I visited a specialist maker of inspection and rescue equipment that sells through regional dealers. They want an electric tracked mobile robot chassis, steered by its two tracks and driven by handheld radio. It carries cameras, sampling gear and supplies into places where people shouldn't go. They expect to take 150 a year.

**Load and travel**
- Payload 300 kg, and at least 3 km/h on the flat.
- With full load: a 20 degree slope 100 m long, holding on it with the power off, and a 100 mm kerb.
- Two hours of laden travel on flat ground per charge.
- Soft ground is common: average ground pressure under 30 kPa laden, and 100 mm under the belly when standing laden.

**Limits**
- It travels in a van: at most 1,500 long, 950 wide and 600 mm high without attachments, and 250 kg empty.
- The dealers' chargers are 48 V, and this class is sold with 3 kW of drive power.

**Attachments**
- Existing attachments have two rows of feet for M8 screws, 435 mm apart. They must bolt on anywhere along at least 500 mm, without reaching inside the robot.

**Surroundings and safety**
- Rain, mud and hosing down, from -10 to 35 °C.
- The operator often can't see the robot, so he needs a picture and light ahead, and a warning of obstacles.
- A stop device to ISO 13850 on the machine must halt both tracks.

**Dealers and money**
- Dealers repair it with hand tools and a hoist. They want wearing parts that can be changed without opening the drives, and bought parts that they can get from a catalogue.
- The build cost should stay near 6,500 euros. The customer won't pay for large tools at this volume.

Layout, processes and suppliers are open.

**Design reasoning**

**What a laden climb asks of the tracks**

I allow 215 kg for the robot, so with its payload it weighs 515 kg, or 5.05 kN. On 20 degrees, gravity takes 1.73 kN and rolling about 0.47 kN (coefficient 0.1), together 2.20 kN.

A stock rubber track of 72 mm pitch on eight teeth has a pitch radius of 91.7 mm. A 1.5 kW motor of 4.8 N m through 30:1 at 80% gives 115 N m, or 1.26 kN a track and 2.51 kN for both. At 3,000 rpm that makes 100 rpm and 3.46 km/h. A 20:1 reducer would be faster, but gives only 1.68 kN at rated torque and fails the slope.

Turning on the spot at a friction of 0.7 needs about 165 N m a sprocket, as the end wheels will carry most of the load. That is more than the rated torque, but only for seconds, and the drivers limit peaks to 250 N m.

The outer road axles stand 723 mm apart. Two tracks 150 mm wide then give 5.05 kN / 0.217 m² = 23 kPa. Tracks 100 mm wide would give 35 kPa, which is too much.

**Two drives in a narrow hull**

With track centres at 700 mm, 465 mm remain between the hull's walls. A motor with brake and encoder is 225 mm long. Two of them in line with the sprockets would leave 15 mm for both reducers, so in-line planetary drives lose. Worm reducers turn the motors lengthwise, and they are cheap catalogue parts, which serves the cost aim. The price is a fifth of the power, lost as heat.

**A sprocket that hangs outside the wall**

At peak torque the taut run pulls with 3.3 kN and the slack one with 0.6 kN. At their angles they load the sprocket with about 3.7 kN. It sits 115 mm outside the wall, so the wall sees 425 N m. An 8 mm doubler, welded to wall, floor and tail, spreads this.

The reducer's own bearings shouldn't carry it either. The shaft runs in two 6208 bearings in a flanged aluminium housing. The outer one carries 3.7 × 95.5 / 44 = 8.0 kN, against a static rating of about 18 kN. The 40 mm shaft of 42CrMo4 bends at 30 MPa there.

The sprocket is a separate 12 mm plate, laser-cut and hardened. It comes off its hub by six screws, with the drive closed.

**Four wheel stations on one beam**

Fixed axles would be cheapest, but one stone could then lift a whole side. Four equal sprung arms need four dampers. At 210 mm over their eyes they take 840 mm end to end, where 723 mm are available. So the end stations get one arm and damper each under the beam, and the two middle ones are bell cranks that share a third damper above it. All six dampers are alike.

The spring gives 37 N/mm and is pressed 10 mm at rest. Through the levers that is 0.99 kN at an end station and 0.30 kN at a middle one. Over both sides it adds up to 5.15 kN, so the robot stands within a few millimetres of its drawn height when laden. Rubber buffers end the bump after 22 mm at the ends and 27 mm in the middle.

The beam is a 40 × 50 × 3 mm tube between the twin wheels, whose gap also guides the track's horns. Arms are 6 mm S355 plates on bronze bushes. The wheels are turned from cast nylon, each on an aluminium hub with two sealed 6004 bearings. At 3,000 wheels a year, turning spares the customer a mould.

**Keeping the belt tight both ways**

The idler stands high, so the belt rises at 43 degrees and meets a kerb as a ramp. As wheels rise, the belt slackens; in reverse, both of its runs at the idler are taut and press on it with up to 5.9 kN. A spring set to hold that would strain the belt just as hard at rest. So a 24 N/mm spring inside a sliding bar puts 1.03 kN on the idler at rest and moves it up to 24 mm to take up slack. A hard pull closes a 2 mm gap, and the bar then bears on an M12 screw in a solid block.

**Hull, deck and cover without large tools**

At 150 a year, the hull is laser-cut, folded and welded from 2.5 mm S235. Aluminium would be lighter, but steel keeps the mass limit and costs less to buy and weld.

The payload bypasses this sheet. It goes from two T-slot rails through bearers and posts into two 40 × 40 × 4 mm cross tubes, whose ends are bolted to the beams. The payload's middle lies nearer the rear tube, which takes about 70% of the laden weight. That is 1.77 kN at each end, 132.5 mm from post to track centre, and bends the tube at about 40 MPa. The rails' own screws lie under the slot, so sliding nuts pass them.

A welded hull scatters, so the cover has 5 mm of room all round. A bulb seal closes the gap, and spacers behind its eight screws let them clamp metal. Lamp hoods are printed in PA12, again without a mould.

**Heat, power and the stop**

A fan would need openings, so the hull is closed. About 2.3 m² of skin at 6.5 W/m²K sheds 300 W, the estimated loss on the flat, with a rise of 20 K. Cooling by 20 K would draw about 6.5 kPa of vacuum on the seals, so a membrane vent sits high in the tail.

At full power each reducer loses 300 W into about 6.2 kJ/K, and warms by 3 K a minute. The controller turns the current down from 80 °C in the oil.

The 48 V, 40 Ah pack lies low in the middle. Full power draws about 71 A, through a 100 A fuse just above the pack's post. No cable enters the track space or crosses a moving joint. The stop button drops the contactor and the feed of both spring brakes. A brake holds 8 × 30 = 240 N m at its sprocket, where the slope needs 79 N m. The camera, two headlamps and four ultrasonic sensors look forward from the front panel.

**Order of assembly and service**

The frame is welded and coated first. Each gear motor goes in from above and hangs on a spigot and two screws, so the bearing housing can come off without it. The running gear is built aside and held by four M10 screws a side. The track goes on with the tension nuts run back. Electrics, battery and cover follow. Main and charge fuses are reached through a hatch under a plate with four screws.

**Check against the brief**

- Size: met. About 1,305 × 862 × 540 mm, of 1,500 × 950 × 600, over lugs, stop button, screw heads and rails; 1,340 mm long with the idlers run right out.
- Mass: met by estimate, 215 of 250 kg; to be weighed.
- Payload of 300 kg: met by calculation in springs and frame with its weight over the rails' middle; to be tested. How far back and how high it may sit on the slope without tipping must be worked out.
- Speed: met, 3.46 km/h against 3.
- Slope: met by calculation on firm ground, with 12% of the rated pull in hand; grip in mud is to be tested. 100 m take 1.7 minutes and warm the oil by about 5 K.
- Kerb: the geometry allows it, as the belt's ramp reaches 158 mm up; grip is to be tested.
- Ground pressure: met on average, 23 of 30 kPa. It peaks under the end wheels, which carry three times the load of the middle ones.
- Belly clearance: met, about 115 mm where 100 are needed, under the floor's rear plugs, as the weight lies behind the wheels' middle.
- Two hours: 485 W at the tracks become about 690 W at the battery, plus 80 W for the rest. 1,920 Wh last about 2.5 hours; to be tested. Two hours take 80% of that, so the pack's capacity at -10 °C has to be got from its maker.
- 48 V and 3 kW: met, but 3 kW is a short-time rating, and long climbs will be slowed. The customer has yet to say if that will do, and if the dealers' chargers suit LiFePO4.
- Attachments: met, 620 mm of slot, 120 more than asked, at 435 mm centres.
- Rain, hosing and temperature: to be tested.
- Picture, light and warning ahead: camera, lamps and sensors provided; range to be tested. The handheld radio, its screen and a link that brings it the sensors' warning aren't in the model yet, and must be added.
- Stop: both tracks halt by design; conformity to be tested.
- Dealer service: met for sprocket, wheels and track. The battery needs the cover off. Catalogue numbers for many bought parts, such as the motors and dampers, are still to be found.
- Cost: not costed; parts and work must be priced against the 6,500 euros. Worm reducers, stock tracks, folded steel and turned wheels serve it.

One more weak spot stays open: end wheels drop only 3 mm into hollows. The dampers need more outward stroke, and softer springs pressed further at rest.

There is no manual brake release, so a dead robot has to be lifted or dragged, and without a rope on it someone would have to follow it to where people shouldn't go. So a 12 × 30 mm steel bar is welded to the middle of the rear cross tube and passes through the tail, where it ends in a 16 mm eye for a shackle, 275 mm from either track. The rope is hooked on before the robot sets out, and kept taut while it backs out, clear of the tracks.

Dragging a laden robot up the 20 degree slope with both brakes closed takes 1.73 kN against gravity and 3.32 kN against friction at 0.7, together 5.05 kN. Even if its ends were free to turn, the cross tube would bend at 150 MPa, besides the payload's 40 MPa, and its steel yields at 235 MPa. Nobody pulls that by hand, so the manual must ask for a winch limited to 6 kN, which bends the tube at 180 MPa, and a rope that breaks at no less than 30 kN.

This doesn't bring a laden robot back up a 100 mm kerb. At least half its weight would have to slide up the belt's rear slope of 35 degrees, and at a friction of 0.7 that takes about 2.5 × tan 70° + 2.5 × 0.7 = 8.6 kN. A robot that dies below a kerb is still an open risk, until the rear cross tube is made stronger and the winch's limit raised to suit.

design.py (build123d, millimetres) builds the pieces and their assembly, and ends with product, the parts list, where each made piece names the folder of its shop programs. Part 1 of 4:

FILE: design.py
"""Tracked robot chassis: a skid-steered 48 V carrier. x is its left, -y its front, z is up."""

import math
from collections import defaultdict

from build123d import *


# Stock
SKIN_T = 1.5  # cover and small boxes
PANEL_T = 2
HULL_T = 2.5
ALU_T = 3
BRACKET_T = 5
PLATE_T = 6
GASKET_T = 3  # sponge in the cover's front corners
RIM_GAP = 5  # between the welded hull and the cover's skirt, all round
PAD_T, PAD_GAP = 5, 3.5  # sponge behind the camera and under the battery's strap
FLAT_SQUEEZE = 0.8  # what its screws leave of a solid rubber gasket
SEAM_GAP = 0.3  # corners are drawn open, as they leave the brake for the welder
EDGE = 0.5  # lead-in chamfer
EDGE_BREAK = 0.3  # brushed onto the cut edges of outside pieces that are too large for the tumbler
CLEAR = {3: 3.4, 4: 4.5, 5: 5.5, 6: 6.6, 8: 9, 10: 11, 12: 13.5}  # ISO 273 medium
PITCH = {3: 0.5, 4: 0.7, 5: 0.8, 6: 1, 8: 1.25, 10: 1.5, 12: 1.75}
CLINCH = {4: (5.4, 7.9, 2), 5: (6.4, 8.7, 2), 6: (8.7, 11, 4)}  # self-clinching nuts: shank, body, height; the knurl and undercut that hold them are left off
RIVET_NUTS = {4: (6, 11), 5: (7, 12), 6: (9, 14), 8: (11, 16)}  # hole and length; drawn as plain sleeves
WASHER = (24, 8.4, 2)  # ISO 7093 M8
VENT_D = 5  # lets air out of a tube that is welded shut
STANDOFF_D = {3: 4.2, 4: 7.1, 5: 7.1}

# Hull: places are (y, z) on the outer face
HULL_X, COVER_X, STERN_Y = 235, 332, 628
FRONT_Y, FRONT_TOP, CHIN_Z = -570, 452, 177
FLOOR_Z, FLOOR_FRONT, FLOOR_REAR = 120, -480, 565
TAIL_Y, TAIL_KNEE, TAIL_WAIST = STERN_Y - SKIN_T - RIM_GAP, (598, 160), 355
SHOULDER_Z = 365
RIM_X, RIM_Z, RIM_TOP, RIM_FRONT = COVER_X - SKIN_T - RIM_GAP, 386, 420, -483
RIM_RELIEF = 1.5  # between the rim and its cheek, welded up
EAR_X, EAR_TOP, BROW_X = RIM_X - 20, 430, 295
EAR_Z = SHOULDER_Z + (RIM_Z - SHOULDER_Z) * (EAR_X - HULL_X) / (RIM_X - HULL_X)
WALL_X = HULL_X - HULL_T
CHEEK_FRONT = Vector(EAR_X, FRONT_Y + HULL_T, EAR_TOP)
CHEEK_EDGE = Vector(RIM_X, RIM_FRONT - RIM_RELIEF, RIM_TOP) - CHEEK_FRONT  # the top of the hull's cheek, from the front panel to the rim
EDGE_SEAL_X = 290
SEAL_LEG, SEAL_GRIP, SEAL_BULB = 1.5, 9, 5  # clip-on seal on the rim: wall, depth on the sheet, radius of its bulb
CORNER_SEAL = [(EDGE_SEAL_X, EAR_TOP), (311.8, EAR_TOP), (311.8, 433.2), (293.1, 463.5), (EDGE_SEAL_X, 463.5)]  # (x, z), pressed by the cover
KEEL = [(FRONT_Y, FRONT_TOP), (FRONT_Y, CHIN_Z), (FLOOR_FRONT, FLOOR_Z), (FLOOR_REAR, FLOOR_Z), TAIL_KNEE, (TAIL_Y, TAIL_WAIST), (TAIL_Y, RIM_TOP)]
COVER_SCREW_Z, COVER_SCREW_Y = 403, (-200, 298)
COVER_HOLE, RAIL_HOLE = 7.5, 10  # they are wide for the welded hull's scatter
COVER_SPACER = (18, 22)
TAIL_SCREW_X = (-240, -80, 80, 240)
TAIL_PORT_X, TAIL_PORT_Z, TAIL_PORT_RISE = 40, 270, 54  # isolator and charge socket; above them, payload socket and earth screw
FLOOR_PLUG_D, FLOOR_PLUG_Y = 40, 385  # under the reducers' drain plugs
ISOLATOR_D, ISOLATOR_FLANGE, ISOLATOR_SCREWS, ISOLATOR_DEPTH, ISOLATOR_POSTS = 46, (64, 5), 50, 40, 24
HULL_VENT_X, HULL_VENT_HOLE = -120, 32.5  # high in the tail, beside the earth screw
HULL_VENT_D, HULL_VENT_L, HULL_VENT_CAP, HULL_VENT_NUT = 32, 10, (40, 18), (41, 7)  # M32 x 1.5 to EN 60423

# Cover: corners of the outer face on the left side
DECK_Z, SKIRT_Z = 510, 388
DECK_FRONT, DECK_REAR = (279, -492), (244, 596)
FLANK_FRONT, FLANK_REAR = -208, 305
CHEEK_Y, CHEEK_Z = -488, 425
LIP_Y, LIP_Z, LIP_RETURN = -611, 438, (5, 11)
STERN_Z = 449
FOLD_RELIEF = 0.5  # past each fold at the corners, which are welded up
LUG_Y, LUG_TOP, LUG_HOLE = -556, 421, (-541, 408, 7)
HATCH = (300, 180)  # service opening under the payload plate
PANEL_DROP = 45  # the tail's controls, measured down its slope
TAIL_LAMP_X, STOP_X, KEY_X, DISPLAY_X, GAUGE_X = 205, -105, -40, 30, 105
SWITCH_HOLE, DISPLAY_HOLE = 22.3, (45.5, 26.5)  # IEC 60947-5-1 panel hole, 48 x 29 meter
VISOR_W, VISOR_TOP, VISOR_DEPTH, VISOR_FOOT = 290, 500, 20, 452  # the hood over them
MUSHROOM_D, MUSHROOM_NECK, MUSHROOM_H = 40, 27, 40  # the whole head stands out of the hood, for the palm (ISO 13850)

# Deck fittings
RAIL_X, RAIL, RAIL_Y, RAIL_END = 217.5, 30, (-260, 360), 55
SLOT_MOUTH, SLOT_W, SLOT_LIP, SLOT_DEPTH = 8.2, 16.5, 2.2, 9  # slot 8 of the 30 series, for M6 and M8 sliding nuts
RAIL_SCREW_Y = (RAIL_Y[0] + RAIL_END, RAIL_Y[1] - RAIL_END)
LID, LID_Y, LID_H, LID_SCREWS, LID_STANDOFF = (374, 265), -72, 12.5, (200, 229), 12
HATCH_GASKET, LID_GASKET_W, LID_GASKET_T = (HATCH[0] + 4, HATCH[1] + 4, 17), 12, 13  # the strip is 15 high, and 10.5 under the plate; drawn half pressed
TYPE_PLATE, TYPE_PLATE_Y = (120, 80, 1), 545

# Front panel: places are (x, z)
LAMP_AT, LAMP_SCREWS, LAMP_FLANGE, LAMP_HOLE = (174, 374), 68, (80, 3), 64
LAMP_GASKET_T = 1
HOOD_D, HOOD_BORE, HOOD_SHORT, HOOD_LONG = 76, 70, 25, 52
CAMERA_Z, CAMERA_FLANGE, CAMERA_FLANGE_SCREWS = 269, (160, 118), (146, 105)
COLLAR, COLLAR_WINDOW, CAMERA_BOX = (130, 94, 15), (112, 76), (119, 83, 35)
CAMERA_SCREWS, CAMERA_STANDOFF, CAMERA_DEPTH = 54, 25, 32
STATUS_Z, STATUS_HOLE, STATUS_DEPTH = 382, 12.2, 25
ANTENNA_AT, ANTENNA_REACH, ANTENNA_LEAN, SMA_HOLE, SMA_DEPTH = (117, 354), 48, 10, 6.5, 10
SMA_THREAD, SMA_PITCH, SMA_GRIP = 6.35, 0.706, 6  # 1/4-36 UNS
EARTH_AT = (117, 372)
RADAR_AT, RADAR_HOLE, RADAR_DEPTH = [(174, 302), (283, 394)], 18, 20

# Frame
CROSS, CROSS_WALL, CROSS_Y = 40, 4, (-256, 190)
POST, POST_WALL = 30, 2
BEARER_Y, CROSSBAR_Y = (CROSS_Y[0] - POST / 2, 340), (CROSS_Y[0], 100)
FLANGE, FLANGE_SCREWS = (84, 50, 10), 60
LEDGE, LEDGE_WALL, LEDGE_Z = 25, 3, 250
DOUBLER_Y, DOUBLER_T = 340, 8  # the doubler fills the wall from here to the tail
TOW_BAR, TOW_EYE_D = (12, 30, 430), 16  # thickness, height and length, from the rear cross tube out through the tail

# Track: stock rubber track of 150 x 72 with steel core bars
TRACK_X, TRACK_W, TRACK_PITCH, TRACK_LINKS, TRACK_PHASE = 350, 150, 72, 37, 30
BELT_T, LUG_H = 12, 16
LUG_BAR, LUG_STEM = (22, 74, 18), (33, 51, 27)  # from and to across the track, and length at the root
LUG_SIPES, SIPE_PITCH, SIPE_DEPTH = 7, 6, 1
CORE_D, CORE_INSET, HORN = 20, 3, (20, 33, 22, 30)  # a bar's centre lies so far inside the belt; horn: from, to, height, length
POCKET, POCKET_DEPTH, POCKET_MARK = (48, 26), 9.5, 1  # for the sprocket's teeth; a thin skin shuts each, and shows as a shallow panel
TREAD_BEAD = (3, 44, 1)  # across the tread, over each core bar
TEETH = 8
PITCH_R = TEETH * TRACK_PITCH / (2 * math.pi)
SPROCKET_AT = (484, 232)

# Wheels: places are (y, z)
WHEEL_D, ROLLER_D, WHEEL_W, WHEEL_GAP = 135, 100, 32, 72
WHEEL_RIM, DISH_SLOPE, DISH_DEPTH, WHEEL_EDGE = 9.5, 12, 8, 2
AXLE_Z = LUG_H + BELT_T + WHEEL_D / 2
ROAD_Y = (-405, -124, 80, 318)
ROLLER_AT = (183, 272)
IDLER_Y = -545
WHEEL_BEARING = (20, 42, 12)  # 6004, two in each disc
WHEEL_SEAT_D, WHEEL_RIB = 41.97, (35, 3)  # P7; bore and width of the rib between the bearings
WHEEL_HUB_D, WHEEL_HUB_FLANGE, WHEEL_HUB_PROUD = 48, (54, 2), 2  # the hub stands out of the disc's inner face
WHEEL_BORE, WHEEL_RECESS_D = WHEEL_HUB_D - 0.08, WHEEL_HUB_FLANGE[0] + 0.4
BEARING_W = WHEEL_GAP / 2 - WHEEL_HUB_PROUD  # from the middle of the track to a disc's first bearing
BEARING_PAIR = 2 * WHEEL_BEARING[2] + WHEEL_RIB[1]
AXLE_D, AXLE_SHOULDER_D, SPACER_D, SPACER_BORE = 19.99, 24.95, 26, 20.2
AXLE_L = 2 * (BEARING_W + BEARING_PAIR - 1)  # it ends 1 inside each outer bearing
AXLE_WASHER = (SPACER_D, CLEAR[8], PLATE_T)  # it spans the bearing's bore
END_THREAD, END_THREAD_L, END_DRILL_L = 8, 16, 20  # in both ends of axles and pins

# Suspension
BEAM, BEAM_WALL, BEAM_Z, BEAM_Y, BEAM_MITRE = (40, 50), 3, 185, (-480, 388), 15
BEAM_TOP, BEAM_BOTTOM = BEAM_Z + BEAM[1] / 2, BEAM_Z - BEAM[1] / 2
ARM_GAP, ARM_R, ARM_OFFSET = 44, 20, 48
ARM_EYE = (9, -26)  # the damper's pin, from the axle: so low, the damper slants up and keeps its lever as the arm swings
CRANK_OFFSET, CRANK_LEVER, CRANK_WEB, CRANK_FOOT_R, PIN_BOSS_R = 77, (66, 62), 14, 17, 12
DROP = BEAM_Z - AXLE_Z
TRAIL = (1, -1, 1, -1)  # each wheel lies behind (+) or ahead of (-) its pivot
OFFSETS = (ARM_OFFSET, CRANK_OFFSET, CRANK_OFFSET, ARM_OFFSET)
PIVOT_Y = [y - way * offset for y, way, offset in zip(ROAD_Y, TRAIL, OFFSETS)]
PIVOT_SLEEVE, BOLT_SLEEVE = (25, 16, 41), (18, CLEAR[10], BEAM[0])  # outside, bore, length
PIN_SEAT_D, PIN_JOURNAL_D, PIN_L = 16.03, 15.92, 57
BUSH_SEAT, BUSH_D, BUSH_FLANGE = 20, 20.04, (26, 1.3)
DAMPER_L = PIVOT_Y[2] - PIVOT_Y[1] + 2 * CRANK_LEVER[0]  # eye to eye at rest
DAMPER_OUT, DAMPER_IN = 8, 52  # the stroke each way; both cranks on their buffers take 43 of it, an end arm on its buffer 42
EYE_D, EYE_BORE, EYE_W, SEAT_AT = 28, 18, 16, 20
EYE_BUSH_COLLAR = (24, 13.5)
DAMPER_PIN_HOLE, DAMPER_PIN_D, DAMPER_PIN_HEAD, DAMPER_PIN_GRIP, DAMPER_PIN_TIP = 12, 11.95, (18, 3), 57, 3
PIN_CLIP = (11.5, 1, 1.1)  # DIN 471 12: groove diameter, thickness, groove width
SPRING_D, SPRING_WIRE, SPRING_COILS, SPRING_FREE = 43, 6.5, 10, 152  # 37 N/mm: an end wheel bears 1 kN as drawn and 3 kN at its buffer
SPRING_L = DAMPER_L - 2 * SEAT_AT
CLEVIS_Z, CLEVIS_W, CLEVIS_TIP = 136, 26, 15
CLEVIS_REACH = ARM_EYE[0] + math.sqrt(DAMPER_L**2 - (CLEVIS_Z - AXLE_Z - ARM_EYE[1]) ** 2)  # from the axle
BUFFER_D, ARM_BUFFER_H, CRANK_BUFFER_H = 30, 30, 25
DROOP_PAD_D, DROOP_PAD_H = 20, 10  # on the beam, under each eye of the cranks' damper
SLIDER, SLIDER_NOSE, SLIDER_END = 30, 20, 258  # its ends, from the idler
SLIDER_BORE, SLIDER_BORE_L = 25, 131  # it holds the tension spring
SLEEVE, SLEEVE_WALL, SLEEVE_L, SLEEVE_SLOT_W = 35, 2, 120, 10.5
IDLER_Z = BEAM_TOP + SLEEVE / 2
TENSION_OUT, TENSION_IN, TAKE_UP = 10, 40, 24  # the adjustment each way, and what the spring adds when both end wheels rise
TENSION_GAP = 2  # set between slider and spring seat, it gives 600 N in the track; the drive's pull in reverse closes it
TENSION_SPRING_D, TENSION_WIRE, TENSION_COILS, TENSION_FREE = 24, 4.5, 23, 176  # 24 N/mm
TENSION_SPRING_L = SLIDER_BORE_L + TENSION_GAP
SPRING_SEAT, SPRING_SEAT_SPIGOT, SPRING_SEAT_BORE = (SLIDER, 6), (14.5, 6), 12.5
SLIDER_STOP, STOP_THREAD_L = 112, 12  # the stop screw's distance from the idler
TENSION_LUG, TENSION_LUG_Y, TENSION_SCREW_L = (SLIDER, SLEEVE, 30), -185, 160
ROLLER_POST_WALL, ROLLER_POST_HEAD = 3, 20
DRAIN_D, DRAIN_Z = 8, 8  # lets rain out of the open roller post, just above the weld at its foot
BRACKET_W, BRACKET_Z, BRACKET_TIP = 40, 205, 9

# Side plate: places are (y, z)
SIDE_PLATE_X = 426
SIDE_PLATE = [(-500, 150), (-500, 232), (-390, 280), (-125, 276), (104, 268), (150, 243), (205, 243), (240, 268), (345, 268), (395, 255), (400, 160)]
SCALLOP_R, SCALLOP_Z, SCALLOP_TIP_Z, SCALLOP_TIP_R = 80, 82, 115, 22
UPPER_BRACKET, LOWER_BRACKET = (228, (-390, 323)), (156, (-256, 248))
BRACKET_SCREWS = 24
LOUVRE, LOUVRE_PITCH, LOUVRE_FIRST, LOUVRE_COUNT, LOUVRE_Z = (6, 36), 20, -330, 29, 212
GRILLE, GRILLE_AT, GRILLE_PITCH = (36, 4), (-22, 166), 9
SIDE_HOLES, SIDE_HOLE_D, SIDE_HOLE_Z = (-256, -22, 205), 10, 134
TOOL_PORT_AT, TOOL_PORT_R, TOOL_PORT_W = (-462, 200), 20, 5

# Drive: places are x on the left side
DRIVE_SCREWS, DRIVE_CIRCLE = 8, 115  # NMRV 075 face
SPIGOT_D, SPIGOT_H, WALL_HOLE, PILOT_D = 95, 4, 84, 79.95
DOUBLER_BORE, ADAPTER_SPIGOT = 90, (89.92, 7)  # the reducer's spacer hangs in the doubler
HEAD_ROOM_D, ADAPTER_HEAD_DEPTH = 14.5, 12  # for M8 cap heads
REDUCER, REDUCER_HALF, REDUCER_TOP, REDUCER_NOSE, WORM_CENTRES = 112, 86, 119, 120, 75
REDUCER_FEET, FOOT_HOLE, FOOT_T, REDUCER_BORE, RATIO = (90, 120), 11.5, 18, 28, 30
MOTOR_TORQUE, MOTOR_RPM, WORM_EFFICIENCY, PEAK_TORQUE = 4.8, 3000, 0.8, 250  # the drivers limit the sprockets' torque to the peak
MOTOR, MOTOR_L, MOTOR_CIRCLE, MOTOR_SHAFT, BRAKE_L, ENCODER_L = 110, 150, 130, 19, 45, 30
DRIVE_FLANGE_D, REDUCER_SPACER_L = 140, 24
REDUCER_FACE = WALL_X - DOUBLER_T - REDUCER_SPACER_L
REDUCER_X = REDUCER_FACE - REDUCER / 2
HOUSING_X = HULL_X
HOUSING_FLANGE_T, HOUSING_D, HOUSING_L, HOUSING_PILOT_L, HOUSING_THROAT, HOUSING_FLOOR = 12, 96, 88.5, 20, 68, 10.5
DRIVE_BEARING = (40, 80, 18)  # 6208
DRIVE_CLIP = (83.5, 2.5, 2.65)  # DIN 472 80
SEAL_W = 10  # 40 x 80 x 10
SHAFT_COLLAR_D, SHAFT_COLLAR_L, SHAFT_SEAT_D, SHAFT_INNER_D, SHAFT_OUTER_D = 48, 26, 40.01, 27.97, 34.97
BEARING_SLEEVE = (79.8, 72, SHAFT_COLLAR_L)  # between the outer rings
INNER_BEARING_X = HOUSING_X + HOUSING_FLOOR
COLLAR_X = INNER_BEARING_X + DRIVE_BEARING[2]
CLIP_X = COLLAR_X + SHAFT_COLLAR_L + DRIVE_BEARING[2]
SHAFT_START, SHAFT_STEP, HUB_X, SHAFT_END = 90, 240, 326, 374
INNER_KEY, OUTER_KEY = (8, 7, 4, 80, REDUCER_X), (10, 8, 5, 40, TRACK_X)  # DIN 6885: width, height, depth in the shaft, length, place
SHAFT_THREAD, SHAFT_THREAD_L, SHAFT_DRILL_L = 12, 26, 32
HUB_BORE, HUB_D, HUB_L, HUB_FLANGE_D, HUB_FLANGE_T, HUB_KEY_TO = 35, 54.95, 50, 92, 18, 20.8
SPROCKET_T, SPROCKET_BORE, SPROCKET_SCREWS, SPROCKET_CIRCLE = 12, 55, 6, 74
TOOTH_H, FLANK_H, FLANK_ANGLE = 12, 9, 20  # heights over the centre of a seated core bar
GAP_PLAY = 3  # along the pitch line, so that a core bar swings in and out clear of the flanks
END_WASHER = (50, CLEAR[12], 10)

# Electrics
BATTERY, BATTERY_Y, BATTERY_PAD_T = (290, 240, 200), -80, 3
BATTERY_TRAY_H, BATTERY_PLAY, STRAP_W, STRAP_FOOT, STRAP_SCREW, STRAP_PAD_L = 35, 1, 40, 32, 19, 200
BATTERY_Z = FLOOR_Z + 2 * HULL_T + BATTERY_PAD_T
HEAT_PLATE, HEAT_PLATE_AT, HEAT_PLATE_SCREWS = (230, 130, 8), (-95, 285), (210, 100)
DRIVER, DRIVER_SCREWS = (150, 110, 50), (166, 80)
TRAY, TRAY_Y, TRAY_LIP, TRAY_SCREWS = (456, 200), -390, 15, (434, 150)
BOARD, BOARD_STANDOFF = (170, 110, 1.6), 10
BOARD_HOLES = [(x, y) for x in (-80, 0, 80) for y in (-50, 50)]
MODULE, MODULE_SCREWS = (60, 44, 20), 72
MODULES_AT = {"Radio receiver": (-155, -45), "Video transmitter": (155, -45), "Radar unit": (-155, 40)}
SHELF, SHELF_Y, SHELF_LIP = (240, 205), 508, 15
SHELF_Z = SPROCKET_AT[1] + REDUCER_TOP
SHELF_UNITS = {  # x, y, screw spacing, turn
    "Contactor": (0, -55, 70, 0),
    "Converter fuse": (66, -25, 64, 90),
    "Busbar": (-66, -25, 96, 90),
    "Converter": (22, 70, 124, 0),
    "Loom socket": (-76, 74, 42, 0),
}
CROSSBAR_UNITS = {"Fuse holder": (40, 0, 96, 0), "Charge fuse": (-56, 0, 64, 0)}  # over the battery's posts, reached through the hatch
UNIT_FOOT, DRIVER_FOOT = 3, 5
PLUGS = {  # on the controller board
    "supply": (-69, 46), "cover": (-52, 46), "contactor": (-36, 46), "right brake": (-26, 46), "right oil": (-13, 46),
    "right driver": (11, 46), "left driver": (25, 46), "left oil": (39, 46), "left brake": (51, 46), "payload": (64, 46),
    "radar": (-62, -46), "receiver": (-44, -46), "right lamp": (-24, -46), "status": (-10, -46), "left lamp": (24, -46), "video": (44, -46),
}
CLIP_Y, CLIP_AT_X, LANE_PITCH = (-290, -100, 70, 240), 282, 8  # signal cables lie on the shoulders
POWER_CLIP_X = 87  # power cables hang under the rear crossbar

X, Y, Z = Vector(1, 0, 0), Vector(0, 1, 0), Vector(0, 0, 1)
ON_FLOOR = (Align.CENTER, Align.CENTER, Align.MIN)
FROM_TOP = (Align.CENTER, Align.CENTER, Align.MAX)
FRONT = Plane(origin=(0, FRONT_Y, 0), x_dir=X, z_dir=-Y)
STERN = Plane(origin=(0, DECK_REAR[1], DECK_Z), x_dir=X, z_dir=(0, DECK_Z - STERN_Z, STERN_Y - DECK_REAR[1])).shift_origin(
    Vector(0, DECK_REAR[1], DECK_Z) + Vector(0, STERN_Y - DECK_REAR[1], STERN_Z - DECK_Z).normalized() * PANEL_DROP
)
TAIL_LEAN = (TAIL_Y - TAIL_KNEE[0]) / (TAIL_WAIST - TAIL_KNEE[1])
TAIL = Plane(origin=(0, TAIL_Y - TAIL_LEAN * (TAIL_WAIST - TAIL_PORT_Z), TAIL_PORT_Z), x_dir=X, z_dir=(0, 1, -TAIL_LEAN))


# ---------------------------------------------------------------- patterns and features


def grid(width, height, x=0, y=0):
    """The four corners of a rectangle about (x, y)."""
    return [(x + a * width / 2, y + b * height / 2) for a in (-1, 1) for b in (-1, 1)]


def polar(radius, degrees):
    return radius * math.cos(math.radians(degrees)), radius * math.sin(math.radians(degrees))


def bolt_circle(diameter, count, start=0.5):
    return [polar(diameter / 2, (k + start) * 360 / count) for k in range(count)]


def screw_pair(x, y, spacing, angle=0):
    return [(x + u, y + v) for u, v in (polar(spacing / 2, angle), polar(-spacing / 2, angle))]


def both_sides(*points):
    return [(side * x, z) for x, z in points for side in (1, -1)]


def mirrored(corners):
    return [(-x, y, z) for x, y, z in reversed(corners)]


def inset(corners, setbacks):
    """A flat outline whose edges are each moved inward by their setback."""
    points = [Vector(corner) for corner in corners]
    normal = facing(points)
    ways = [(b - a).normalized() for a, b in zip(points, points[1:] + points[:1])]
    moved = []
    for k, point in enumerate(points):
        before, after = ways[k - 1], ways[k]
        sine = before.cross(after).dot(normal)
        moved.append(point + (after * setbacks[k - 1] - before * setbacks[k]) / sine)
    return moved


def blunt(points, width):
    """Each corner as a list of points: a needle-sharp one is cut back to that width, which relieves its fold."""
    corners = []
    for k, point in enumerate(points):
        ways = [(points[(k + step) % len(points)] - point).normalized() for step in (-1, 1)]
        corners.append([point + way * width / (ways[0] - ways[1]).length for way in ways] if ways[0].get_angle(ways[1]) < 25 else [point])
    return corners


def facing(points):
    return sum((a.cross(b) for a, b in zip(points, points[1:] + points[:1])), Vector()).normalized()


def common_edge(first, second):
    """The numbers of the edges along which two panels meet, or None."""
    for i, (a, b) in enumerate(zip(first, first[1:] + first[:1])):
        way = (b - a).normalized()
        for k, (c, d) in enumerate(zip(second, second[1:] + second[:1])):
            in_line = max((p - a).cross(way).length for p in (c, d)) < 1e-4
            if in_line and min((c - a).dot(way), (b - a).length) - max((d - a).dot(way), 0) > 1:
                return i, k
    return None


def sheet_metal(thickness, panels, folds=None, relief=0):
    """Folded sheet with an inside radius of one thickness. Each panel is its outer face's sharp corners,
    anticlockwise from outside. folds pairs the panels that hang together (each with the next, if left out);
    others that meet leave a seam. The reliefs at a fold's ends reach so far past it."""
    panels = [[Vector(corner) for corner in panel] for panel in panels]
    folds = folds or [(k, k + 1) for k in range(len(panels) - 1)]
    normals = [facing(panel) for panel in panels]
    setbacks = [[0] * len(panel) for panel in panels]
    bends = []
    for a in range(len(panels)):
        for b in range(a + 1, len(panels)):
            if not (edges := common_edge(panels[a], panels[b])):
                continue
            i, k = edges
            way = (panels[a][(i + 1) % len(panels[a])] - panels[a][i]).normalized()
            angle = math.atan2(normals[a].cross(normals[b]).dot(way), normals[a].dot(normals[b]))
            lean, radius = abs(math.tan(angle / 2)), thickness * (2 if angle > 0 else -1)
            if (a, b) in folds:
                setbacks[a][i] = setbacks[b][k] = abs(radius) * lean + relief
                bends.append((a, i, b, k, way, angle, radius))
            else:
                setbacks[a][i] = setbacks[b][k] = thickness * lean + SEAM_GAP / 2
    flats = [blunt(inset(panel, back), thickness) for panel, back in zip(panels, setbacks)]
    solids = [Solid.extrude(Face(Wire.make_polygon(sum(flat, []))), -normal * thickness) for flat, normal in zip(flats, normals)]
    for a, i, b, k, way, angle, radius in bends:
        origin, inward = flats[a][i][-1], -normals[a] * thickness
        along = lambda panel, corner, which: (flats[panel][corner % len(flats[panel])][which] - origin).dot(way)
        start, end = origin + way * max(0, along(b, k + 1, 0)), origin + way * min(along(a, i + 1, 0), along(b, k, -1))
        section = Face(Wire.make_polygon([start, end, end + inward, start + inward]))
        land, degrees = way.cross(normals[a]) * relief, abs(math.degrees(angle))
        axis = Axis(start + land - normals[a] * radius, way * math.copysign(1, angle))
        solids.append(Solid.revolve(section.translate(land), degrees, axis))
        if relief:
            solids += [Solid.extrude(section, land), Solid.extrude(section.translate(land), land).rotate(axis, degrees)]
    return solids[0].fuse(*solids[1:], tol=1e-4).clean()


def strip(line, widths):
    """Panels of a strip that follows a line of (y, z); its outer face is on the line's right."""
    widths = widths if isinstance(widths, list) else [widths] * (len(line) - 1)
    return [[(w / 2, *a), (-w / 2, *a), (-w / 2, *b), (w / 2, *b)] for a, b, w in zip(line, line[1:], widths)]


def pan(length, width, depth):
    """Panels of an open box: its bottom on z = 0, then the walls at -y, +y, -x and +x."""
    x, y = length / 2, width / 2
    side = [(-x, -y, 0), (-x, -y, depth), (-x, y, depth), (-x, y, 0)]
    front, bottom, back = strip([(-y, depth), (-y, 0), (y, 0), (y, depth)], length)
    return [bottom, front, back, side, mirrored(side)]


PAN_FOLDS = [(0, 1), (0, 2), (0, 3), (0, 4)]


def break_edges(part, size):
    """Chamfers a sheet's outline and openings on both faces, but for small holes and reliefs.
    A size of 0 leaves it as it comes off the laser."""
    if not size:
        return
    beside = defaultdict(list)
    for face in part.faces():
        for edge in face.edges():
            if edge.length > (30 if edge.is_closed else 5):
                beside[edge].append(face.normal_at(edge @ 0.5))
    chamfer([edge for edge, ways in beside.items() if len(ways) == 2 and abs(ways[0].dot(ways[1])) < 0.1], size)


def pierce(plane, thickness, diameter, places):
    """Round holes through a sheet whose outer face is the plane."""
    with BuildSketch(plane) as holes:
        with Locations(*places):
            Circle(diameter / 2)
    extrude(holes.sketch, amount=thickness + 0.5, both=True, mode=Mode.SUBTRACT)


def turn(*section, mode=Mode.ADD):
    """Revolves a half section of (diameter, z) about the z axis."""
    with BuildSketch(Plane.XZ) as half:
        Polygon(*[(d / 2, z) for d, z in section], align=None)
    revolve(half.sketch, Axis.Z, mode=mode)


def blind_hole(plane, *section, point=140):
    """A hole under the plane, by its (diameter, depth) from the mouth down; it ends in the point of its drill."""
    core, depth = section[-1]
    with BuildSketch(Plane(plane.origin, plane.x_dir, -plane.y_dir)) as half:
        Polygon((0, 0), (0, -depth - core / 2 / math.tan(math.radians(point / 2))), *[(d / 2, -z) for d, z in reversed(section)], align=None)
    revolve(half.sketch, Axis(plane.origin, plane.z_dir), mode=Mode.SUBTRACT)


def tapped_hole(plane, thread, thread_length, drill_length):
    core = round(thread - PITCH[thread], 1)
    blind_hole(plane, (thread, 0), (thread, thread_length), (core, thread_length), (core, drill_length))


def box_tube(width, height, wall, length):
    """A length of hollow section along z, with corners of 1.5 walls."""
    with BuildPart() as tube:
        with BuildSketch():
            RectangleRounded(width, height, 1.5 * wall)
            RectangleRounded(width - 2 * wall, height - 2 * wall, 0.5 * wall, mode=Mode.SUBTRACT)
        extrude(amount=length)
    return tube.part


def tangents(circles):
    """For a band round circles (x, y, r), anticlockwise: the outward angle of each straight run."""
    runs = []
    for (x0, y0, r0), (x1, y1, r1) in zip(circles, circles[1:] + circles[:1]):
        runs.append(math.degrees(math.atan2(y1 - y0, x1 - x0) - math.acos((r0 - r1) / math.hypot(x1 - x0, y1 - y0))))
    return runs


def band(circles, grow=0):
    """The closed line round circles, of straights and arcs."""
    runs, edges = tangents(circles), []
    point = lambda k, angle: Vector(circles[k][:2]) + Vector(polar(circles[k][2] + grow, angle))
    for k, run in enumerate(runs):
        wrap = (run - runs[k - 1]) % 360
        edges.append(Edge.make_three_point_arc(point(k, run - wrap), point(k, run - wrap / 2), point(k, run)))
        edges.append(Edge.make_line(point(k, run), point((k + 1) % len(runs), run)))
    return Wire(edges)


def swing(offset, rise):
    """Degrees that an arm turns as its wheel rises."""
    length = math.hypot(offset, DROP)
    return math.degrees(math.acos((DROP - rise) / length) - math.acos(DROP / length))


def swing_for_stroke(pivot, eye, anchor, stroke):
    """Degrees that an arm turns as its damper shortens by the stroke."""
    arm, base = math.dist(pivot, eye), math.dist(pivot, anchor)
    angle = lambda length: math.degrees(math.acos((arm**2 + base**2 - length**2) / (2 * arm * base)))
    return angle(DAMPER_L) - angle(DAMPER_L - stroke)


BUFFERS = [("Buffer", ARM_BUFFER_H), ("Crank buffer", CRANK_BUFFER_H), ("Crank buffer", CRANK_BUFFER_H), ("Buffer", ARM_BUFFER_H)]
BUMP = [BEAM_BOTTOM - height - AXLE_Z - AXLE_SHOULDER_D / 2 for _, height in BUFFERS]
BUFFER_Y = [y + way * math.sqrt(offset**2 + DROP**2 - (DROP - rise) ** 2) for y, way, offset, rise in zip(PIVOT_Y, TRAIL, OFFSETS, BUMP)]
DROOP_RISE = BEAM_TOP + DROOP_PAD_H + EYE_D / 2 - BEAM_Z  # a crank's lever when its eye lies on the pad
DROOP_REACH = math.sqrt(math.hypot(*CRANK_LEVER) ** 2 - DROOP_RISE**2)
CRANK_DROOP = math.degrees(math.atan2(DROOP_RISE, DROOP_REACH) - math.atan2(CRANK_LEVER[1], CRANK_LEVER[0]))
DROOP_PAD_Y = [PIVOT_Y[k] + TRAIL[k] * DROOP_REACH for k in (1, 2)]
BEAM_BOLT_Y = [y + side * FLANGE_SCREWS / 2 for y in CROSS_Y for side in (-1, 1)]
WALL_SCREWS = bolt_circle(DRIVE_CIRCLE, DRIVE_SCREWS, 0)
HANGER_SCREWS = WALL_SCREWS[2::4]  # the top and bottom one hold the gear motor while the bearing housing is off
HOUSING_SCREWS = [spot for spot in WALL_SCREWS if spot not in HANGER_SCREWS]
CHARGE_PORT, PAYLOAD_PORT, EARTH_PORT = (-TAIL_PORT_X, 0), (TAIL_PORT_X, -TAIL_PORT_RISE), (-TAIL_PORT_X, -TAIL_PORT_RISE)
VENT_PORT = (HULL_VENT_X, -TAIL_PORT_RISE)
TOW_PORT = (0, (TAIL_PORT_Z - BEAM_Z) * math.hypot(1, TAIL_LEAN) + TAIL_LEAN * HULL_T / 2)  # the level bar meets a leaning sheet
FLOOR_PLUGS = both_sides((REDUCER_X, FLOOR_PLUG_Y))
TRACK_WHEELS = [
    (ROAD_Y[0], AXLE_Z, WHEEL_D / 2),
    (ROAD_Y[3], AXLE_Z, WHEEL_D / 2),
    (*SPROCKET_AT, PITCH_R - BELT_T / 2),
    (*ROLLER_AT, ROLLER_D / 2),
    (IDLER_Y, IDLER_Z, WHEEL_D / 2),
]


# ---------------------------------------------------------------- hull and frame


def make_hull_pan(edge=EDGE_BREAK):
    """Front panel, nose, floor and tail in one strip."""
    front = [(HULL_X, CHIN_Z), (HULL_X, SHOULDER_Z), (EAR_X, EAR_Z), (EAR_X, EAR_TOP), (BROW_X, FRONT_TOP)]
    tail = [(RIM_X, RIM_TOP), (RIM_X, RIM_Z), (HULL_X, SHOULDER_Z), (HULL_X, TAIL_WAIST)]
    panels = strip(KEEL, 2 * HULL_X)
    for k, y, half in ((0, FRONT_Y, front), (-1, TAIL_Y, tail)):
        corners = [(x, y, z) for x, z in half]
        panels[k] = corners + mirrored(corners)
    with BuildPart() as part:
        add(sheet_metal(HULL_T, panels))
        with BuildSketch(FRONT):
            with Locations((0, CAMERA_Z)):
                RectangleRounded(CAMERA_BOX[0] - 2 * SKIN_T, CAMERA_BOX[1] - 2 * SKIN_T, 2)
        extrude(amount=-HULL_T, mode=Mode.SUBTRACT)
        lamp_screws = [hole for x, z in both_sides(LAMP_AT) for hole in grid(LAMP_SCREWS, LAMP_SCREWS, x, z)]
        pierce(FRONT, HULL_T, LAMP_HOLE, both_sides(LAMP_AT))
        pierce(FRONT, HULL_T, CLEAR[4], [*lamp_screws, *grid(*CAMERA_FLANGE_SCREWS, 0, CAMERA_Z), EARTH_AT])
        pierce(FRONT, HULL_T, RADAR_HOLE, both_sides(*RADAR_AT))
        pierce(FRONT, HULL_T, SMA_HOLE, both_sides(ANTENNA_AT))
        pierce(FRONT, HULL_T, STATUS_HOLE, [(0, STATUS_Z)])
        pierce(Plane.XY.offset(FLOOR_Z), HULL_T, FLOOR_PLUG_D, FLOOR_PLUGS)
        pierce(TAIL, HULL_T, SWITCH_HOLE, [CHARGE_PORT, PAYLOAD_PORT])
        pierce(TAIL, HULL_T, CLEAR[8], [EARTH_PORT])
        pierce(TAIL, HULL_T, HULL_VENT_HOLE, [VENT_PORT])
        pierce(TAIL, HULL_T, ISOLATOR_D + 1, [(TAIL_PORT_X, 0)])
        pierce(TAIL, HULL_T, CLINCH[4][0], grid(ISOLATOR_SCREWS, ISOLATOR_SCREWS, TAIL_PORT_X))
        pierce(Plane.XZ.offset(-TAIL_Y), HULL_T, CLINCH[6][0], [(x, COVER_SCREW_Z) for x in TAIL_SCREW_X])
        break_edges(part, edge)
        with BuildSketch(TAIL):  # the tow bar's slot is welded up, so its edges stay as cut
            with Locations(TOW_PORT):
                Rectangle(TOW_BAR[0] + 0.4, TOW_BAR[1] + 1)
        extrude(amount=2 * HULL_T, both=True, mode=Mode.SUBTRACT)
    return part.part


def make_hull_side_left():
    """Wall, shoulder, and the rim with its cheek; it stands on the inside of the pan."""
    keel = [(HULL_X, FRONT_Y, SHOULDER_Z), *((HULL_X, y, z) for y, z in KEEL[1:-1]), (HULL_X, TAIL_Y, SHOULDER_Z)]
    wall = inset(keel, [HULL_T] * (len(keel) - 1) + [0])
    front, rear = FRONT_Y + HULL_T, TAIL_Y - HULL_T
    corner = RIM_FRONT - RIM_RELIEF
    shoulder = [(HULL_X, front, SHOULDER_Z), (HULL_X, rear, SHOULDER_Z), (RIM_X, rear, RIM_Z), (RIM_X, corner, RIM_Z), (EAR_X, front, EAR_Z)]
    rim = [(RIM_X, RIM_FRONT, RIM_Z), (RIM_X, rear, RIM_Z), (RIM_X, rear, RIM_TOP), (RIM_X, RIM_FRONT, RIM_TOP)]
    cheek = [(EAR_X, front, EAR_Z), (RIM_X, corner, RIM_Z), (RIM_X, corner, RIM_TOP), (EAR_X, front, EAR_TOP)]
    outside = Plane.YZ.offset(HULL_X)
    with BuildPart() as part:
        add(sheet_metal(HULL_T, [wall, shoulder, rim, cheek], [(0, 1), (1, 2), (1, 3)]))
        fillet(part.edges().filter_by(Axis.X).filter_by_position(Axis.Z, 0, TAIL_KNEE[1] + 10), 2 * HULL_T)
        with BuildSketch(outside):
            with Locations(*[(y, BEAM_Z) for y in CROSS_Y]):
                RectangleRounded(CROSS + 0.4, CROSS + 0.4, 1.5 * CROSS_WALL)
        extrude(amount=-HULL_T, mode=Mode.SUBTRACT)
        pierce(outside, HULL_T, WALL_HOLE, [SPROCKET_AT])
        pierce(outside, HULL_T, CLEAR[8], [(SPROCKET_AT[0] + y, SPROCKET_AT[1] + z) for y, z in WALL_SCREWS])
        pierce(outside, HULL_T, CLEAR[6], grid(*HEAT_PLATE_SCREWS, *HEAT_PLATE_AT))
        pierce(Plane.YZ.offset(RIM_X), HULL_T, CLINCH[6][0], [(y, COVER_SCREW_Z) for y in COVER_SCREW_Y])
    return part.part


def make_hull_side_right():
    with BuildPart() as part:
        add(make_hull_side_left())
        mirror(about=Plane.YZ, mode=Mode.REPLACE)
    return part.part


def make_drive_doubler():
    """Drawn in (y, z). It reaches floor and tail, which take the track's pull on the overhung sprocket."""
    outline = [(DOUBLER_Y, FLOOR_Z), (FLOOR_REAR, FLOOR_Z), TAIL_KNEE, (TAIL_Y, TAIL_WAIST), (DOUBLER_Y, TAIL_WAIST)]
    with BuildPart() as part:
        with BuildSketch() as blank:
            Polygon(*inset(outline, [HULL_T] * 3 + [0] * 2), align=None)
            fillet(blank.vertices(), 10)
            with Locations(SPROCKET_AT):
                Circle(DOUBLER_BORE / 2, mode=Mode.SUBTRACT)
                with Locations(*WALL_SCREWS):
                    Circle(CLEAR[8] / 2, mode=Mode.SUBTRACT)
        extrude(amount=DOUBLER_T)
    return part.part


CROSS_L = 2 * (TRACK_X - BEAM[0] / 2 - FLANGE[2])
BEARER_Z = DECK_Z - SKIN_T - POST / 2
POST_L = BEARER_Z - POST / 2 - BEAM_Z - CROSS / 2
CROSSBAR_L = 2 * RAIL_X - POST


def make_cross_tube():
    with BuildPart() as part:
        add(box_tube(CROSS, CROSS, CROSS_WALL, CROSS_L))
        pierce(Plane.XZ.offset(CROSS / 2), CROSS_WALL, VENT_D, [(0, CROSS_L / 2)])
    return part.part


def make_tow_bar():
    """Along x, from the rear cross tube to the eye behind the tail."""
    thickness, height, length = TOW_BAR
    with BuildPart() as part:
        with BuildSketch() as blank:
            Rectangle(length, height, align=(Align.MIN, Align.CENTER))
            fillet(blank.vertices().group_by(Axis.X)[-1], 12)
            with Locations((length - height / 2, 0)):
                Circle(TOW_EYE_D / 2, mode=Mode.SUBTRACT)
        extrude(amount=thickness)
    return part.part


def make_beam_flange():
    with BuildPart() as part:
        with BuildSketch():
            RectangleRounded(*FLANGE[:2], 5)
            with GridLocations(FLANGE_SCREWS, 0, 2, 1):
                Circle(10 / 2, mode=Mode.SUBTRACT)  # M10
        extrude(amount=FLANGE[2])
    return part.part


def make_deck_post():
    with BuildPart() as part:
        add(box_tube(POST, POST, POST_WALL, POST_L))
        pierce(Plane.XZ.offset(POST / 2), POST_WALL, VENT_D, [(0, POST)])
    return part.part


FUSE_SCREWS = [hole for unit in CROSSBAR_UNITS.values() for hole in screw_pair(*unit)]


def make_deck_crossbar():
    with BuildPart() as part:
        add(box_tube(POST, POST, POST_WALL, CROSSBAR_L))
        pierce(Plane.XZ.offset(POST / 2), POST_WALL, RIVET_NUTS[4][0], [(0, CROSSBAR_L / 2 + x) for x, _ in FUSE_SCREWS])  # they also vent it
    return part.part


def make_deck_bearer():
    with BuildPart() as part:
        add(box_tube(POST, POST, POST_WALL, BEARER_Y[1] - BEARER_Y[0]))
        pierce(Plane.XZ.offset(POST / 2), POST_WALL, RIVET_NUTS[8][0], [(0, y - BEARER_Y[0]) for y in RAIL_SCREW_Y])
    return part.part


LEDGE_SCREW = WALL_X - TRAY_SCREWS[0] / 2


def make_tray_ledge():
    with BuildPart() as part:
        with BuildSketch():
            Rectangle(LEDGE, LEDGE_WALL, align=Align.MIN)
            Rectangle(LEDGE_WALL, LEDGE, align=Align.MIN)
        extrude(amount=TRAY[1] / 2, both=True)
        pierce(Plane.XZ, LEDGE_WALL, RIVET_NUTS[5][0], [(LEDGE_SCREW, side * TRAY_SCREWS[1] / 2) for side in (-1, 1)])
    return part.part


STRAP_Y = BATTERY[1] / 2 + BATTERY_PLAY + HULL_T  # the outside of the tray's end walls and the strap's legs


def make_battery_tray():
    length = BATTERY[0] + 2 * (BATTERY_PLAY + HULL_T)
    line = [(-STRAP_Y - STRAP_FOOT, BATTERY_TRAY_H), (-STRAP_Y, BATTERY_TRAY_H), (STRAP_Y, BATTERY_TRAY_H), (STRAP_Y + STRAP_FOOT, BATTERY_TRAY_H)]
    with BuildPart() as part:
        add(sheet_metal(HULL_T, pan(length, 2 * STRAP_Y, BATTERY_TRAY_H) + strip(line, length - 4 * HULL_T)[::2], PAN_FOLDS + [(1, 5), (2, 6)]))
        pierce(Plane.XY.offset(BATTERY_TRAY_H), HULL_T, CLINCH[6][0], [(0, side * (STRAP_Y + STRAP_SCREW)) for side in (-1, 1)])
    return part.part


STRAP_H = BATTERY_PAD_T + BATTERY[2] + PAD_GAP + HULL_T - BATTERY_TRAY_H


def make_battery_strap():
    half = [(STRAP_Y + STRAP_FOOT, HULL_T), (STRAP_Y, HULL_T), (STRAP_Y, STRAP_H)]
    with BuildPart() as part:
        add(sheet_metal(HULL_T, strip(half + [(-y, z) for y, z in reversed(half)], STRAP_W)))
        pierce(Plane.XY, HULL_T, CLEAR[6], [(0, side * (STRAP_Y + STRAP_SCREW)) for side in (-1, 1)])
    return part.part


def make_strap_pad():
    """It takes up the scatter of the battery's height."""
    with BuildPart() as part:
        with BuildSketch():
            RectangleRounded(STRAP_W, STRAP_PAD_L, 3)
        extrude(amount=PAD_T)
    return part.part


def make_battery_pad():
    with BuildPart() as part:
        with BuildSketch():
            RectangleRounded(BATTERY[0] - 10, BATTERY[1] - 10, 10)
        extrude(amount=BATTERY_PAD_T)
    return part.part


# ---------------------------------------------------------------- cover and deck


def make_cover(edge=EDGE_BREAK):
    """One blank, folded to its facets; the corner seams are welded and ground."""
    deck_front, deck_rear = Vector(*DECK_FRONT, DECK_Z), Vector(*DECK_REAR, DECK_Z)
    flank_front, flank_rear = Vector(COVER_X, FLANK_FRONT, DECK_Z), Vector(COVER_X, FLANK_REAR, DECK_Z)
    cheek, stern = Vector(COVER_X, CHEEK_Y, CHEEK_Z), Vector(COVER_X, STERN_Y, STERN_Z)
    slope = facing([deck_front, cheek, flank_front])
    lip = Vector(0, LIP_Y, LIP_Z)
    lip += X * (cheek - lip).dot(slope) / slope.X
    on_skirt = lambda y, z: Vector(cheek.X + (lip.X - cheek.X) * (y - CHEEK_Y) / (LIP_Y - CHEEK_Y), y, z)
    under_lip = on_skirt(LIP_Y + LIP_RETURN[0], LIP_Z - LIP_RETURN[1])
    foot = lambda corner: Vector(corner.X, corner.Y, SKIRT_Z)
    across = lambda *half: [*half, *mirrored(half)]
    middle = [
        across(deck_front, flank_front, flank_rear, deck_rear),
        across(lip, deck_front),
        across(under_lip, lip),
        across(deck_rear, stern),
        across(stern, foot(stern)),
    ]
    left = [
        [flank_front, cheek, foot(cheek), foot(stern), stern, flank_rear],
        [deck_front, lip, cheek, flank_front],
        [cheek, lip, under_lip, on_skirt(LUG_Y, LUG_TOP), on_skirt(LUG_Y, SKIRT_Z), foot(cheek)],
        [flank_rear, stern, deck_rear],
    ]
    folds = [(0, 1), (1, 2), (0, 3), (3, 4), (0, 5), (0, 6), (6, 7), (0, 8), (0, 9), (0, 10), (10, 11), (0, 12)]
    deck = Plane.XY.offset(DECK_Z)
    with BuildPart() as part:
        add(sheet_metal(SKIN_T, middle + left + [mirrored(panel) for panel in left], folds, FOLD_RELIEF))
        with BuildSketch(deck):
            with Locations((0, LID_Y)):
                RectangleRounded(*HATCH, 15)
        extrude(amount=-SKIN_T, mode=Mode.SUBTRACT)
        with BuildSketch(STERN):
            with Locations((DISPLAY_X, 0)):
                Rectangle(*DISPLAY_HOLE)
        extrude(amount=-SKIN_T, mode=Mode.SUBTRACT)
        pierce(deck, SKIN_T, STANDOFF_D[5], grid(*LID_SCREWS, 0, LID_Y))
        pierce(deck, SKIN_T, RAIL_HOLE, both_sides(*[(RAIL_X, y) for y in RAIL_SCREW_Y]))
        pierce(STERN, SKIN_T, SWITCH_HOLE, [(x, 0) for x in (TAIL_LAMP_X, -TAIL_LAMP_X, STOP_X, KEY_X, GAUGE_X)])
        pierce(Plane.XZ.offset(-STERN_Y), SKIN_T, COVER_HOLE, [(x, COVER_SCREW_Z) for x in TAIL_SCREW_X])
        for side in (1, -1):
            flip = lambda v: (side * v.X, v.Y, v.Z)
            pierce(Plane.YZ.offset(side * COVER_X), SKIN_T, COVER_HOLE, [(y, COVER_SCREW_Z) for y in COVER_SCREW_Y])
            pierce(Plane(origin=flip(on_skirt(*LUG_HOLE[:2])), z_dir=flip(facing(left[2]))), SKIN_T, LUG_HOLE[2], [(0, 0)])
        break_edges(part, edge)
    return part.part


def make_control_hood(edge=EDGE_BREAK):
    """A shallow roof with two cheeks, welded to the cover; it keeps rain off the display and the key."""
    on_slope = lambda plane, x, z: Vector(x, plane.origin.Y + (plane.origin.Z - z) * plane.z_dir.Z / plane.z_dir.Y, z)
    x, front = VISOR_W / 2, STERN.offset(VISOR_DEPTH)
    brim, foot = on_slope(front, x, VISOR_TOP), on_slope(STERN, x, VISOR_FOOT)
    roof = strip([(brim.Y, VISOR_TOP), (on_slope(STERN, x, VISOR_TOP - PANEL_T).Y, VISOR_TOP)], VISOR_W)[0]
    cheek = [brim, on_slope(STERN, x, VISOR_TOP), foot, foot + STERN.z_dir * VISOR_DEPTH]
    with BuildPart() as part:
        add(sheet_metal(PANEL_T, [roof, cheek, mirrored(cheek)], [(0, 1), (0, 2)]))
        fillet(part.edges().filter_by(Axis.X).group_by(Axis.Y)[-1], 5)
        break_edges(part, edge)
    return part.part


RAIL_SECTION = [
    (RAIL / 2 - 1, 0), (RAIL / 2, 1), (RAIL / 2, RAIL - 1), (RAIL / 2 - 1, RAIL), (SLOT_MOUTH / 2 + EDGE, RAIL), (SLOT_MOUTH / 2, RAIL - EDGE),
    (SLOT_MOUTH / 2, RAIL - SLOT_LIP), (SLOT_W / 2, RAIL - SLOT_LIP), (SLOT_W / 2, RAIL - SLOT_DEPTH + 2), (SLOT_W / 2 - 1.5, RAIL - SLOT_DEPTH),
]
RAIL_SECTION += [(-x, y) for x, y in reversed(RAIL_SECTION)]
RAIL_L, RAIL_HEAD_D = RAIL_Y[1] - RAIL_Y[0], 13.5
RAIL_HEAD_DEPTH = SLOT_DEPTH + 8.5  # the screws' heads lie under the slot, so that sliding nuts pass them


def make_payload_rail():
    with BuildPart() as part:
        with BuildSketch():
            Polygon(*RAIL_SECTION, align=None)
        extrude(amount=RAIL_L)
        chamfer(part.edges().filter_by(Plane.XY), EDGE_BREAK)
        with Locations(Plane(origin=(0, RAIL, 0), x_dir=Z, z_dir=Y)):
            with Locations((RAIL_END, 0), (RAIL_L - RAIL_END, 0)):
                CounterBoreHole(CLEAR[8] / 2, RAIL_HEAD_D / 2, RAIL_HEAD_DEPTH)
    return part.part


def make_payload_plate():
    """Its top face is z = 0 and its rims point to +z."""
    with BuildPart() as part:
        add(sheet_metal(ALU_T, pan(*LID, LID_H), PAN_FOLDS))
        pierce(Plane.XY, ALU_T, CLEAR[5], grid(*LID_SCREWS))
    return part.part


def make_hatch_gasket():
    with BuildPart() as part:
        with BuildSketch():
            RectangleRounded(*HATCH_GASKET)
            offset(amount=LID_GASKET_W)
            RectangleRounded(*HATCH_GASKET, mode=Mode.SUBTRACT)
        extrude(amount=LID_GASKET_T)
    return part.part


def make_type_plate():
    with BuildPart() as part:
        with BuildSketch():
            RectangleRounded(*TYPE_PLATE[:2], 3)
        extrude(amount=TYPE_PLATE[2])
    return part.part


def make_cover_spacer():
    """Pushed up behind the skirt once the cover is on, so that its screw clamps metal; a thinner or thicker one suits a wide or narrow hull."""
    with BuildPart() as part:
        with BuildSketch():
            with Locations((0, SKIRT_Z - COVER_SCREW_Z)):
                RectangleRounded(*COVER_SPACER, 4, align=(Align.CENTER, Align.MIN))
            Circle(CLEAR[6] / 2, mode=Mode.SUBTRACT)
        extrude(amount=RIM_GAP)
    return part.part


def make_corner_seal():
    """Closes the corner between the edge seal and the cheek gasket."""
    with BuildPart() as part:
        with BuildSketch():
            Polygon(*CORNER_SEAL, align=None)
        extrude(amount=GASKET_T)
    return part.part

# ---------------------------------------------------------------- front panel


def make_lamp_hood():
    radius = HOOD_D / 2
    with BuildPart() as part:
        with BuildSketch():
            RectangleRounded(LAMP_FLANGE[0], LAMP_FLANGE[0], 5)
        extrude(amount=LAMP_FLANGE[1])
        Cylinder(radius, HOOD_LONG, align=ON_FLOOR)
        Cylinder(HOOD_BORE / 2, HOOD_LONG, align=ON_FLOOR, mode=Mode.SUBTRACT)
        with BuildSketch(Plane.YZ):  # the visor sweeps out from the short lower half
            with BuildLine():
                Polyline((radius + 1, HOOD_LONG - 1), (radius + 1, HOOD_LONG + 1), (-radius - 1, HOOD_LONG + 1), (-radius - 1, HOOD_SHORT), (0, HOOD_SHORT))
                Spline((0, HOOD_SHORT), (radius + 1, HOOD_LONG - 1), tangents=((1, 0.3), (1, 0.15)))
            make_face()
        extrude(amount=HOOD_D, both=True, mode=Mode.SUBTRACT)
        pierce(Plane.XY, LAMP_FLANGE[1], CLEAR[4], grid(LAMP_SCREWS, LAMP_SCREWS))
    return part.part


def make_lamp_gasket():
    with BuildPart() as part:
        with BuildSketch():
            RectangleRounded(LAMP_FLANGE[0], LAMP_FLANGE[0], 5)
            Circle(LAMP_HOLE / 2, mode=Mode.SUBTRACT)
        extrude(amount=LAMP_GASKET_T)
        pierce(Plane.XY, LAMP_GASKET_T, CLEAR[4], grid(LAMP_SCREWS, LAMP_SCREWS))
    return part.part


CAMERA_PLUG_HOLE = 14


def make_camera_seal():
    """It lies round the plug, between the camera's back and its box."""
    return ring(40, CAMERA_PLUG_HOLE, PAD_T, 0)


def make_camera_flange():
    with BuildPart() as part:
        with BuildSketch():
            RectangleRounded(*CAMERA_FLANGE, 2)
            RectangleRounded(COLLAR[0] - 8, COLLAR[1] - 8, 2, mode=Mode.SUBTRACT)
            with Locations(*grid(*CAMERA_FLANGE_SCREWS)):
                Circle(CLEAR[4] / 2, mode=Mode.SUBTRACT)
        extrude(amount=SKIN_T)
    return part.part


def make_camera_collar():
    with BuildPart() as part:
        add(sheet_metal(SKIN_T, pan(*COLLAR), PAN_FOLDS))
        with BuildSketch():
            RectangleRounded(*COLLAR_WINDOW, 2)
        extrude(amount=SKIN_T, mode=Mode.SUBTRACT)
    return part.part


def make_camera_box():
    """Its flanges and its two ends lie against the front panel, and are welded all round."""
    length, width, depth = CAMERA_BOX
    level, reach = depth - SKIN_T, CAMERA_FLANGE[1] / 2
    flanges = strip([(-reach, level), (-width / 2, level), (width / 2, level), (reach, level)], CAMERA_FLANGE[0])[::2]
    with BuildPart() as part:
        add(sheet_metal(SKIN_T, pan(length, width, level)[:3] + pan(length, width, depth)[3:] + flanges, PAN_FOLDS + [(1, 5), (2, 6)]))
        pierce(Plane.XY.offset(level), SKIN_T, CLINCH[4][0], grid(*CAMERA_FLANGE_SCREWS))
        pierce(Plane.XY, SKIN_T, STANDOFF_D[4], grid(CAMERA_SCREWS, CAMERA_SCREWS))
        pierce(Plane.XY, SKIN_T, CAMERA_PLUG_HOLE, [(0, 0)])
    return part.part


# ---------------------------------------------------------------- track, wheels and side plate

SIDE_SCREWS = [(y + side * BRACKET_SCREWS / 2, z) for z, places in (UPPER_BRACKET, LOWER_BRACKET) for y in places for side in (-1, 1)]


def make_side_plate(edge=EDGE_BREAK):
    first, last = SIDE_PLATE[0], SIDE_PLATE[-1]
    with BuildPart() as part:
        with BuildSketch() as outline:
            Polygon(*reversed(SIDE_PLATE), (first[0] + 25, first[1]), (ROAD_Y[0], SCALLOP_TIP_Z), (ROAD_Y[3], SCALLOP_TIP_Z), (last[0] - 40, last[1] - 15), align=None)
            with Locations(*[(y, SCALLOP_Z) for y in ROAD_Y]):
                Circle(SCALLOP_R, mode=Mode.SUBTRACT)
            fillet(outline.vertices().group_by(Axis.Y)[0], SCALLOP_TIP_R)
            fillet([v for v in outline.vertices() if (round(v.X), round(v.Y)) in SIDE_PLATE], 10)
            with Locations(*[(LOUVRE_FIRST + k * LOUVRE_PITCH, LOUVRE_Z) for k in range(LOUVRE_COUNT)]):
                SlotOverall(LOUVRE[1], LOUVRE[0], rotation=90, mode=Mode.SUBTRACT)
            with Locations(GRILLE_AT):
                with GridLocations(0, GRILLE_PITCH, 1, 4):
                    SlotOverall(*GRILLE, mode=Mode.SUBTRACT)
            with Locations(*[(y, SIDE_HOLE_Z) for y in SIDE_HOLES]):
                Circle(SIDE_HOLE_D / 2, mode=Mode.SUBTRACT)
            with Locations(*SIDE_SCREWS):
                SlotOverall(12, 6, mode=Mode.SUBTRACT)
            for start in (20, 200):
                SlotArc(Edge.make_circle(TOOL_PORT_R, Plane(origin=TOOL_PORT_AT), start, start + 140), TOOL_PORT_W, mode=Mode.SUBTRACT)
        extrude(amount=PANEL_T)
        break_edges(part, edge)
    return part.part


def track_stations(shift=0):
    """A plane on the belt's middle line at each pitch: x runs along the track, z points outward."""
    line = band(TRACK_WHEELS, BELT_T / 2)
    spots = [(k / TRACK_LINKS + (TRACK_PHASE + shift) / line.length) % 1 for k in range(TRACK_LINKS)]
    return [Plane(line @ at, line % at, (line % at).cross(Z)) for at in spots]


def tread_lug(side):
    """A T that leans out from the belt's middle line, its stem pointing the way of travel."""
    (inner, outer, bar), (left, right, stem), draft = LUG_BAR, LUG_STEM, 4
    with BuildPart() as lug:
        for height, lean in ((BELT_T / 2 - 4, 0), (BELT_T / 2 + LUG_H, draft)):
            back, front, tip = -bar / 2 + lean, bar / 2 - lean, stem - lean
            corners = [
                (back, inner + lean), (front, inner + lean), (front, left + lean), (tip, left + lean),
                (tip, right - lean), (front, right - lean), (front, outer - lean / 2), (back, outer - lean / 2),
            ]
            with BuildSketch(Plane.XY.offset(height)):
                Polygon(*[(x, side * y) for x, y in corners[::-side]][::-1], align=None)
        loft(ruled=True)
        with BuildSketch(Plane.YZ):
            with Locations((side * (inner + outer + draft / 2) / 2, BELT_T / 2 + LUG_H)):
                with GridLocations(SIPE_PITCH, 0, LUG_SIPES, 1):
                    RegularPolygon(SIPE_DEPTH, 4)
        extrude(amount=stem, both=True, mode=Mode.SUBTRACT)
    return lug.part


def core_bar():
    start, end, height, length = HORN
    with BuildPart() as bar:
        with Locations((0, 0, -BELT_T / 2 - CORE_INSET)):
            Cylinder(CORE_D / 2, 2 * start + 2, rotation=(90, 0, 0))
        for offset in (start, -end):
            with BuildSketch(Plane.XZ.offset(offset)):
                Polygon((-length / 2, 0), (-length / 5, -BELT_T / 2 - height), (length / 5, -BELT_T / 2 - height), (length / 2, 0), align=None)
            extrude(amount=end - start)
    return bar.part


def make_track():
    """Drawn in the plane of its loop, z across it."""
    layer = lambda inner, outer: Face(band(TRACK_WHEELS, outer), [band(TRACK_WHEELS, inner)])
    with BuildPart() as part:
        extrude(layer(0, BELT_T), amount=TRACK_W / 2, both=True)
        with Locations(*track_stations(TRACK_PITCH / 2)):
            Box(*POCKET, 3 * BELT_T, mode=Mode.SUBTRACT)
        extrude(layer(POCKET_DEPTH, BELT_T - POCKET_MARK), amount=POCKET[1], both=True)
        with Locations(*[station.offset(BELT_T / 2) for station in track_stations()]):
            Box(*TREAD_BEAD[:2], 2 * TREAD_BEAD[2])
        for shape, shift in ((core_bar(), 0), (tread_lug(1), 0), (tread_lug(-1), TRACK_PITCH / 2)):
            with Locations(*track_stations(shift)):
                add(shape)
        split(bisect_by=Plane.XZ, keep=Keep.BOTTOM)  # the floor flattens the lugs that roll onto it
    return part.part
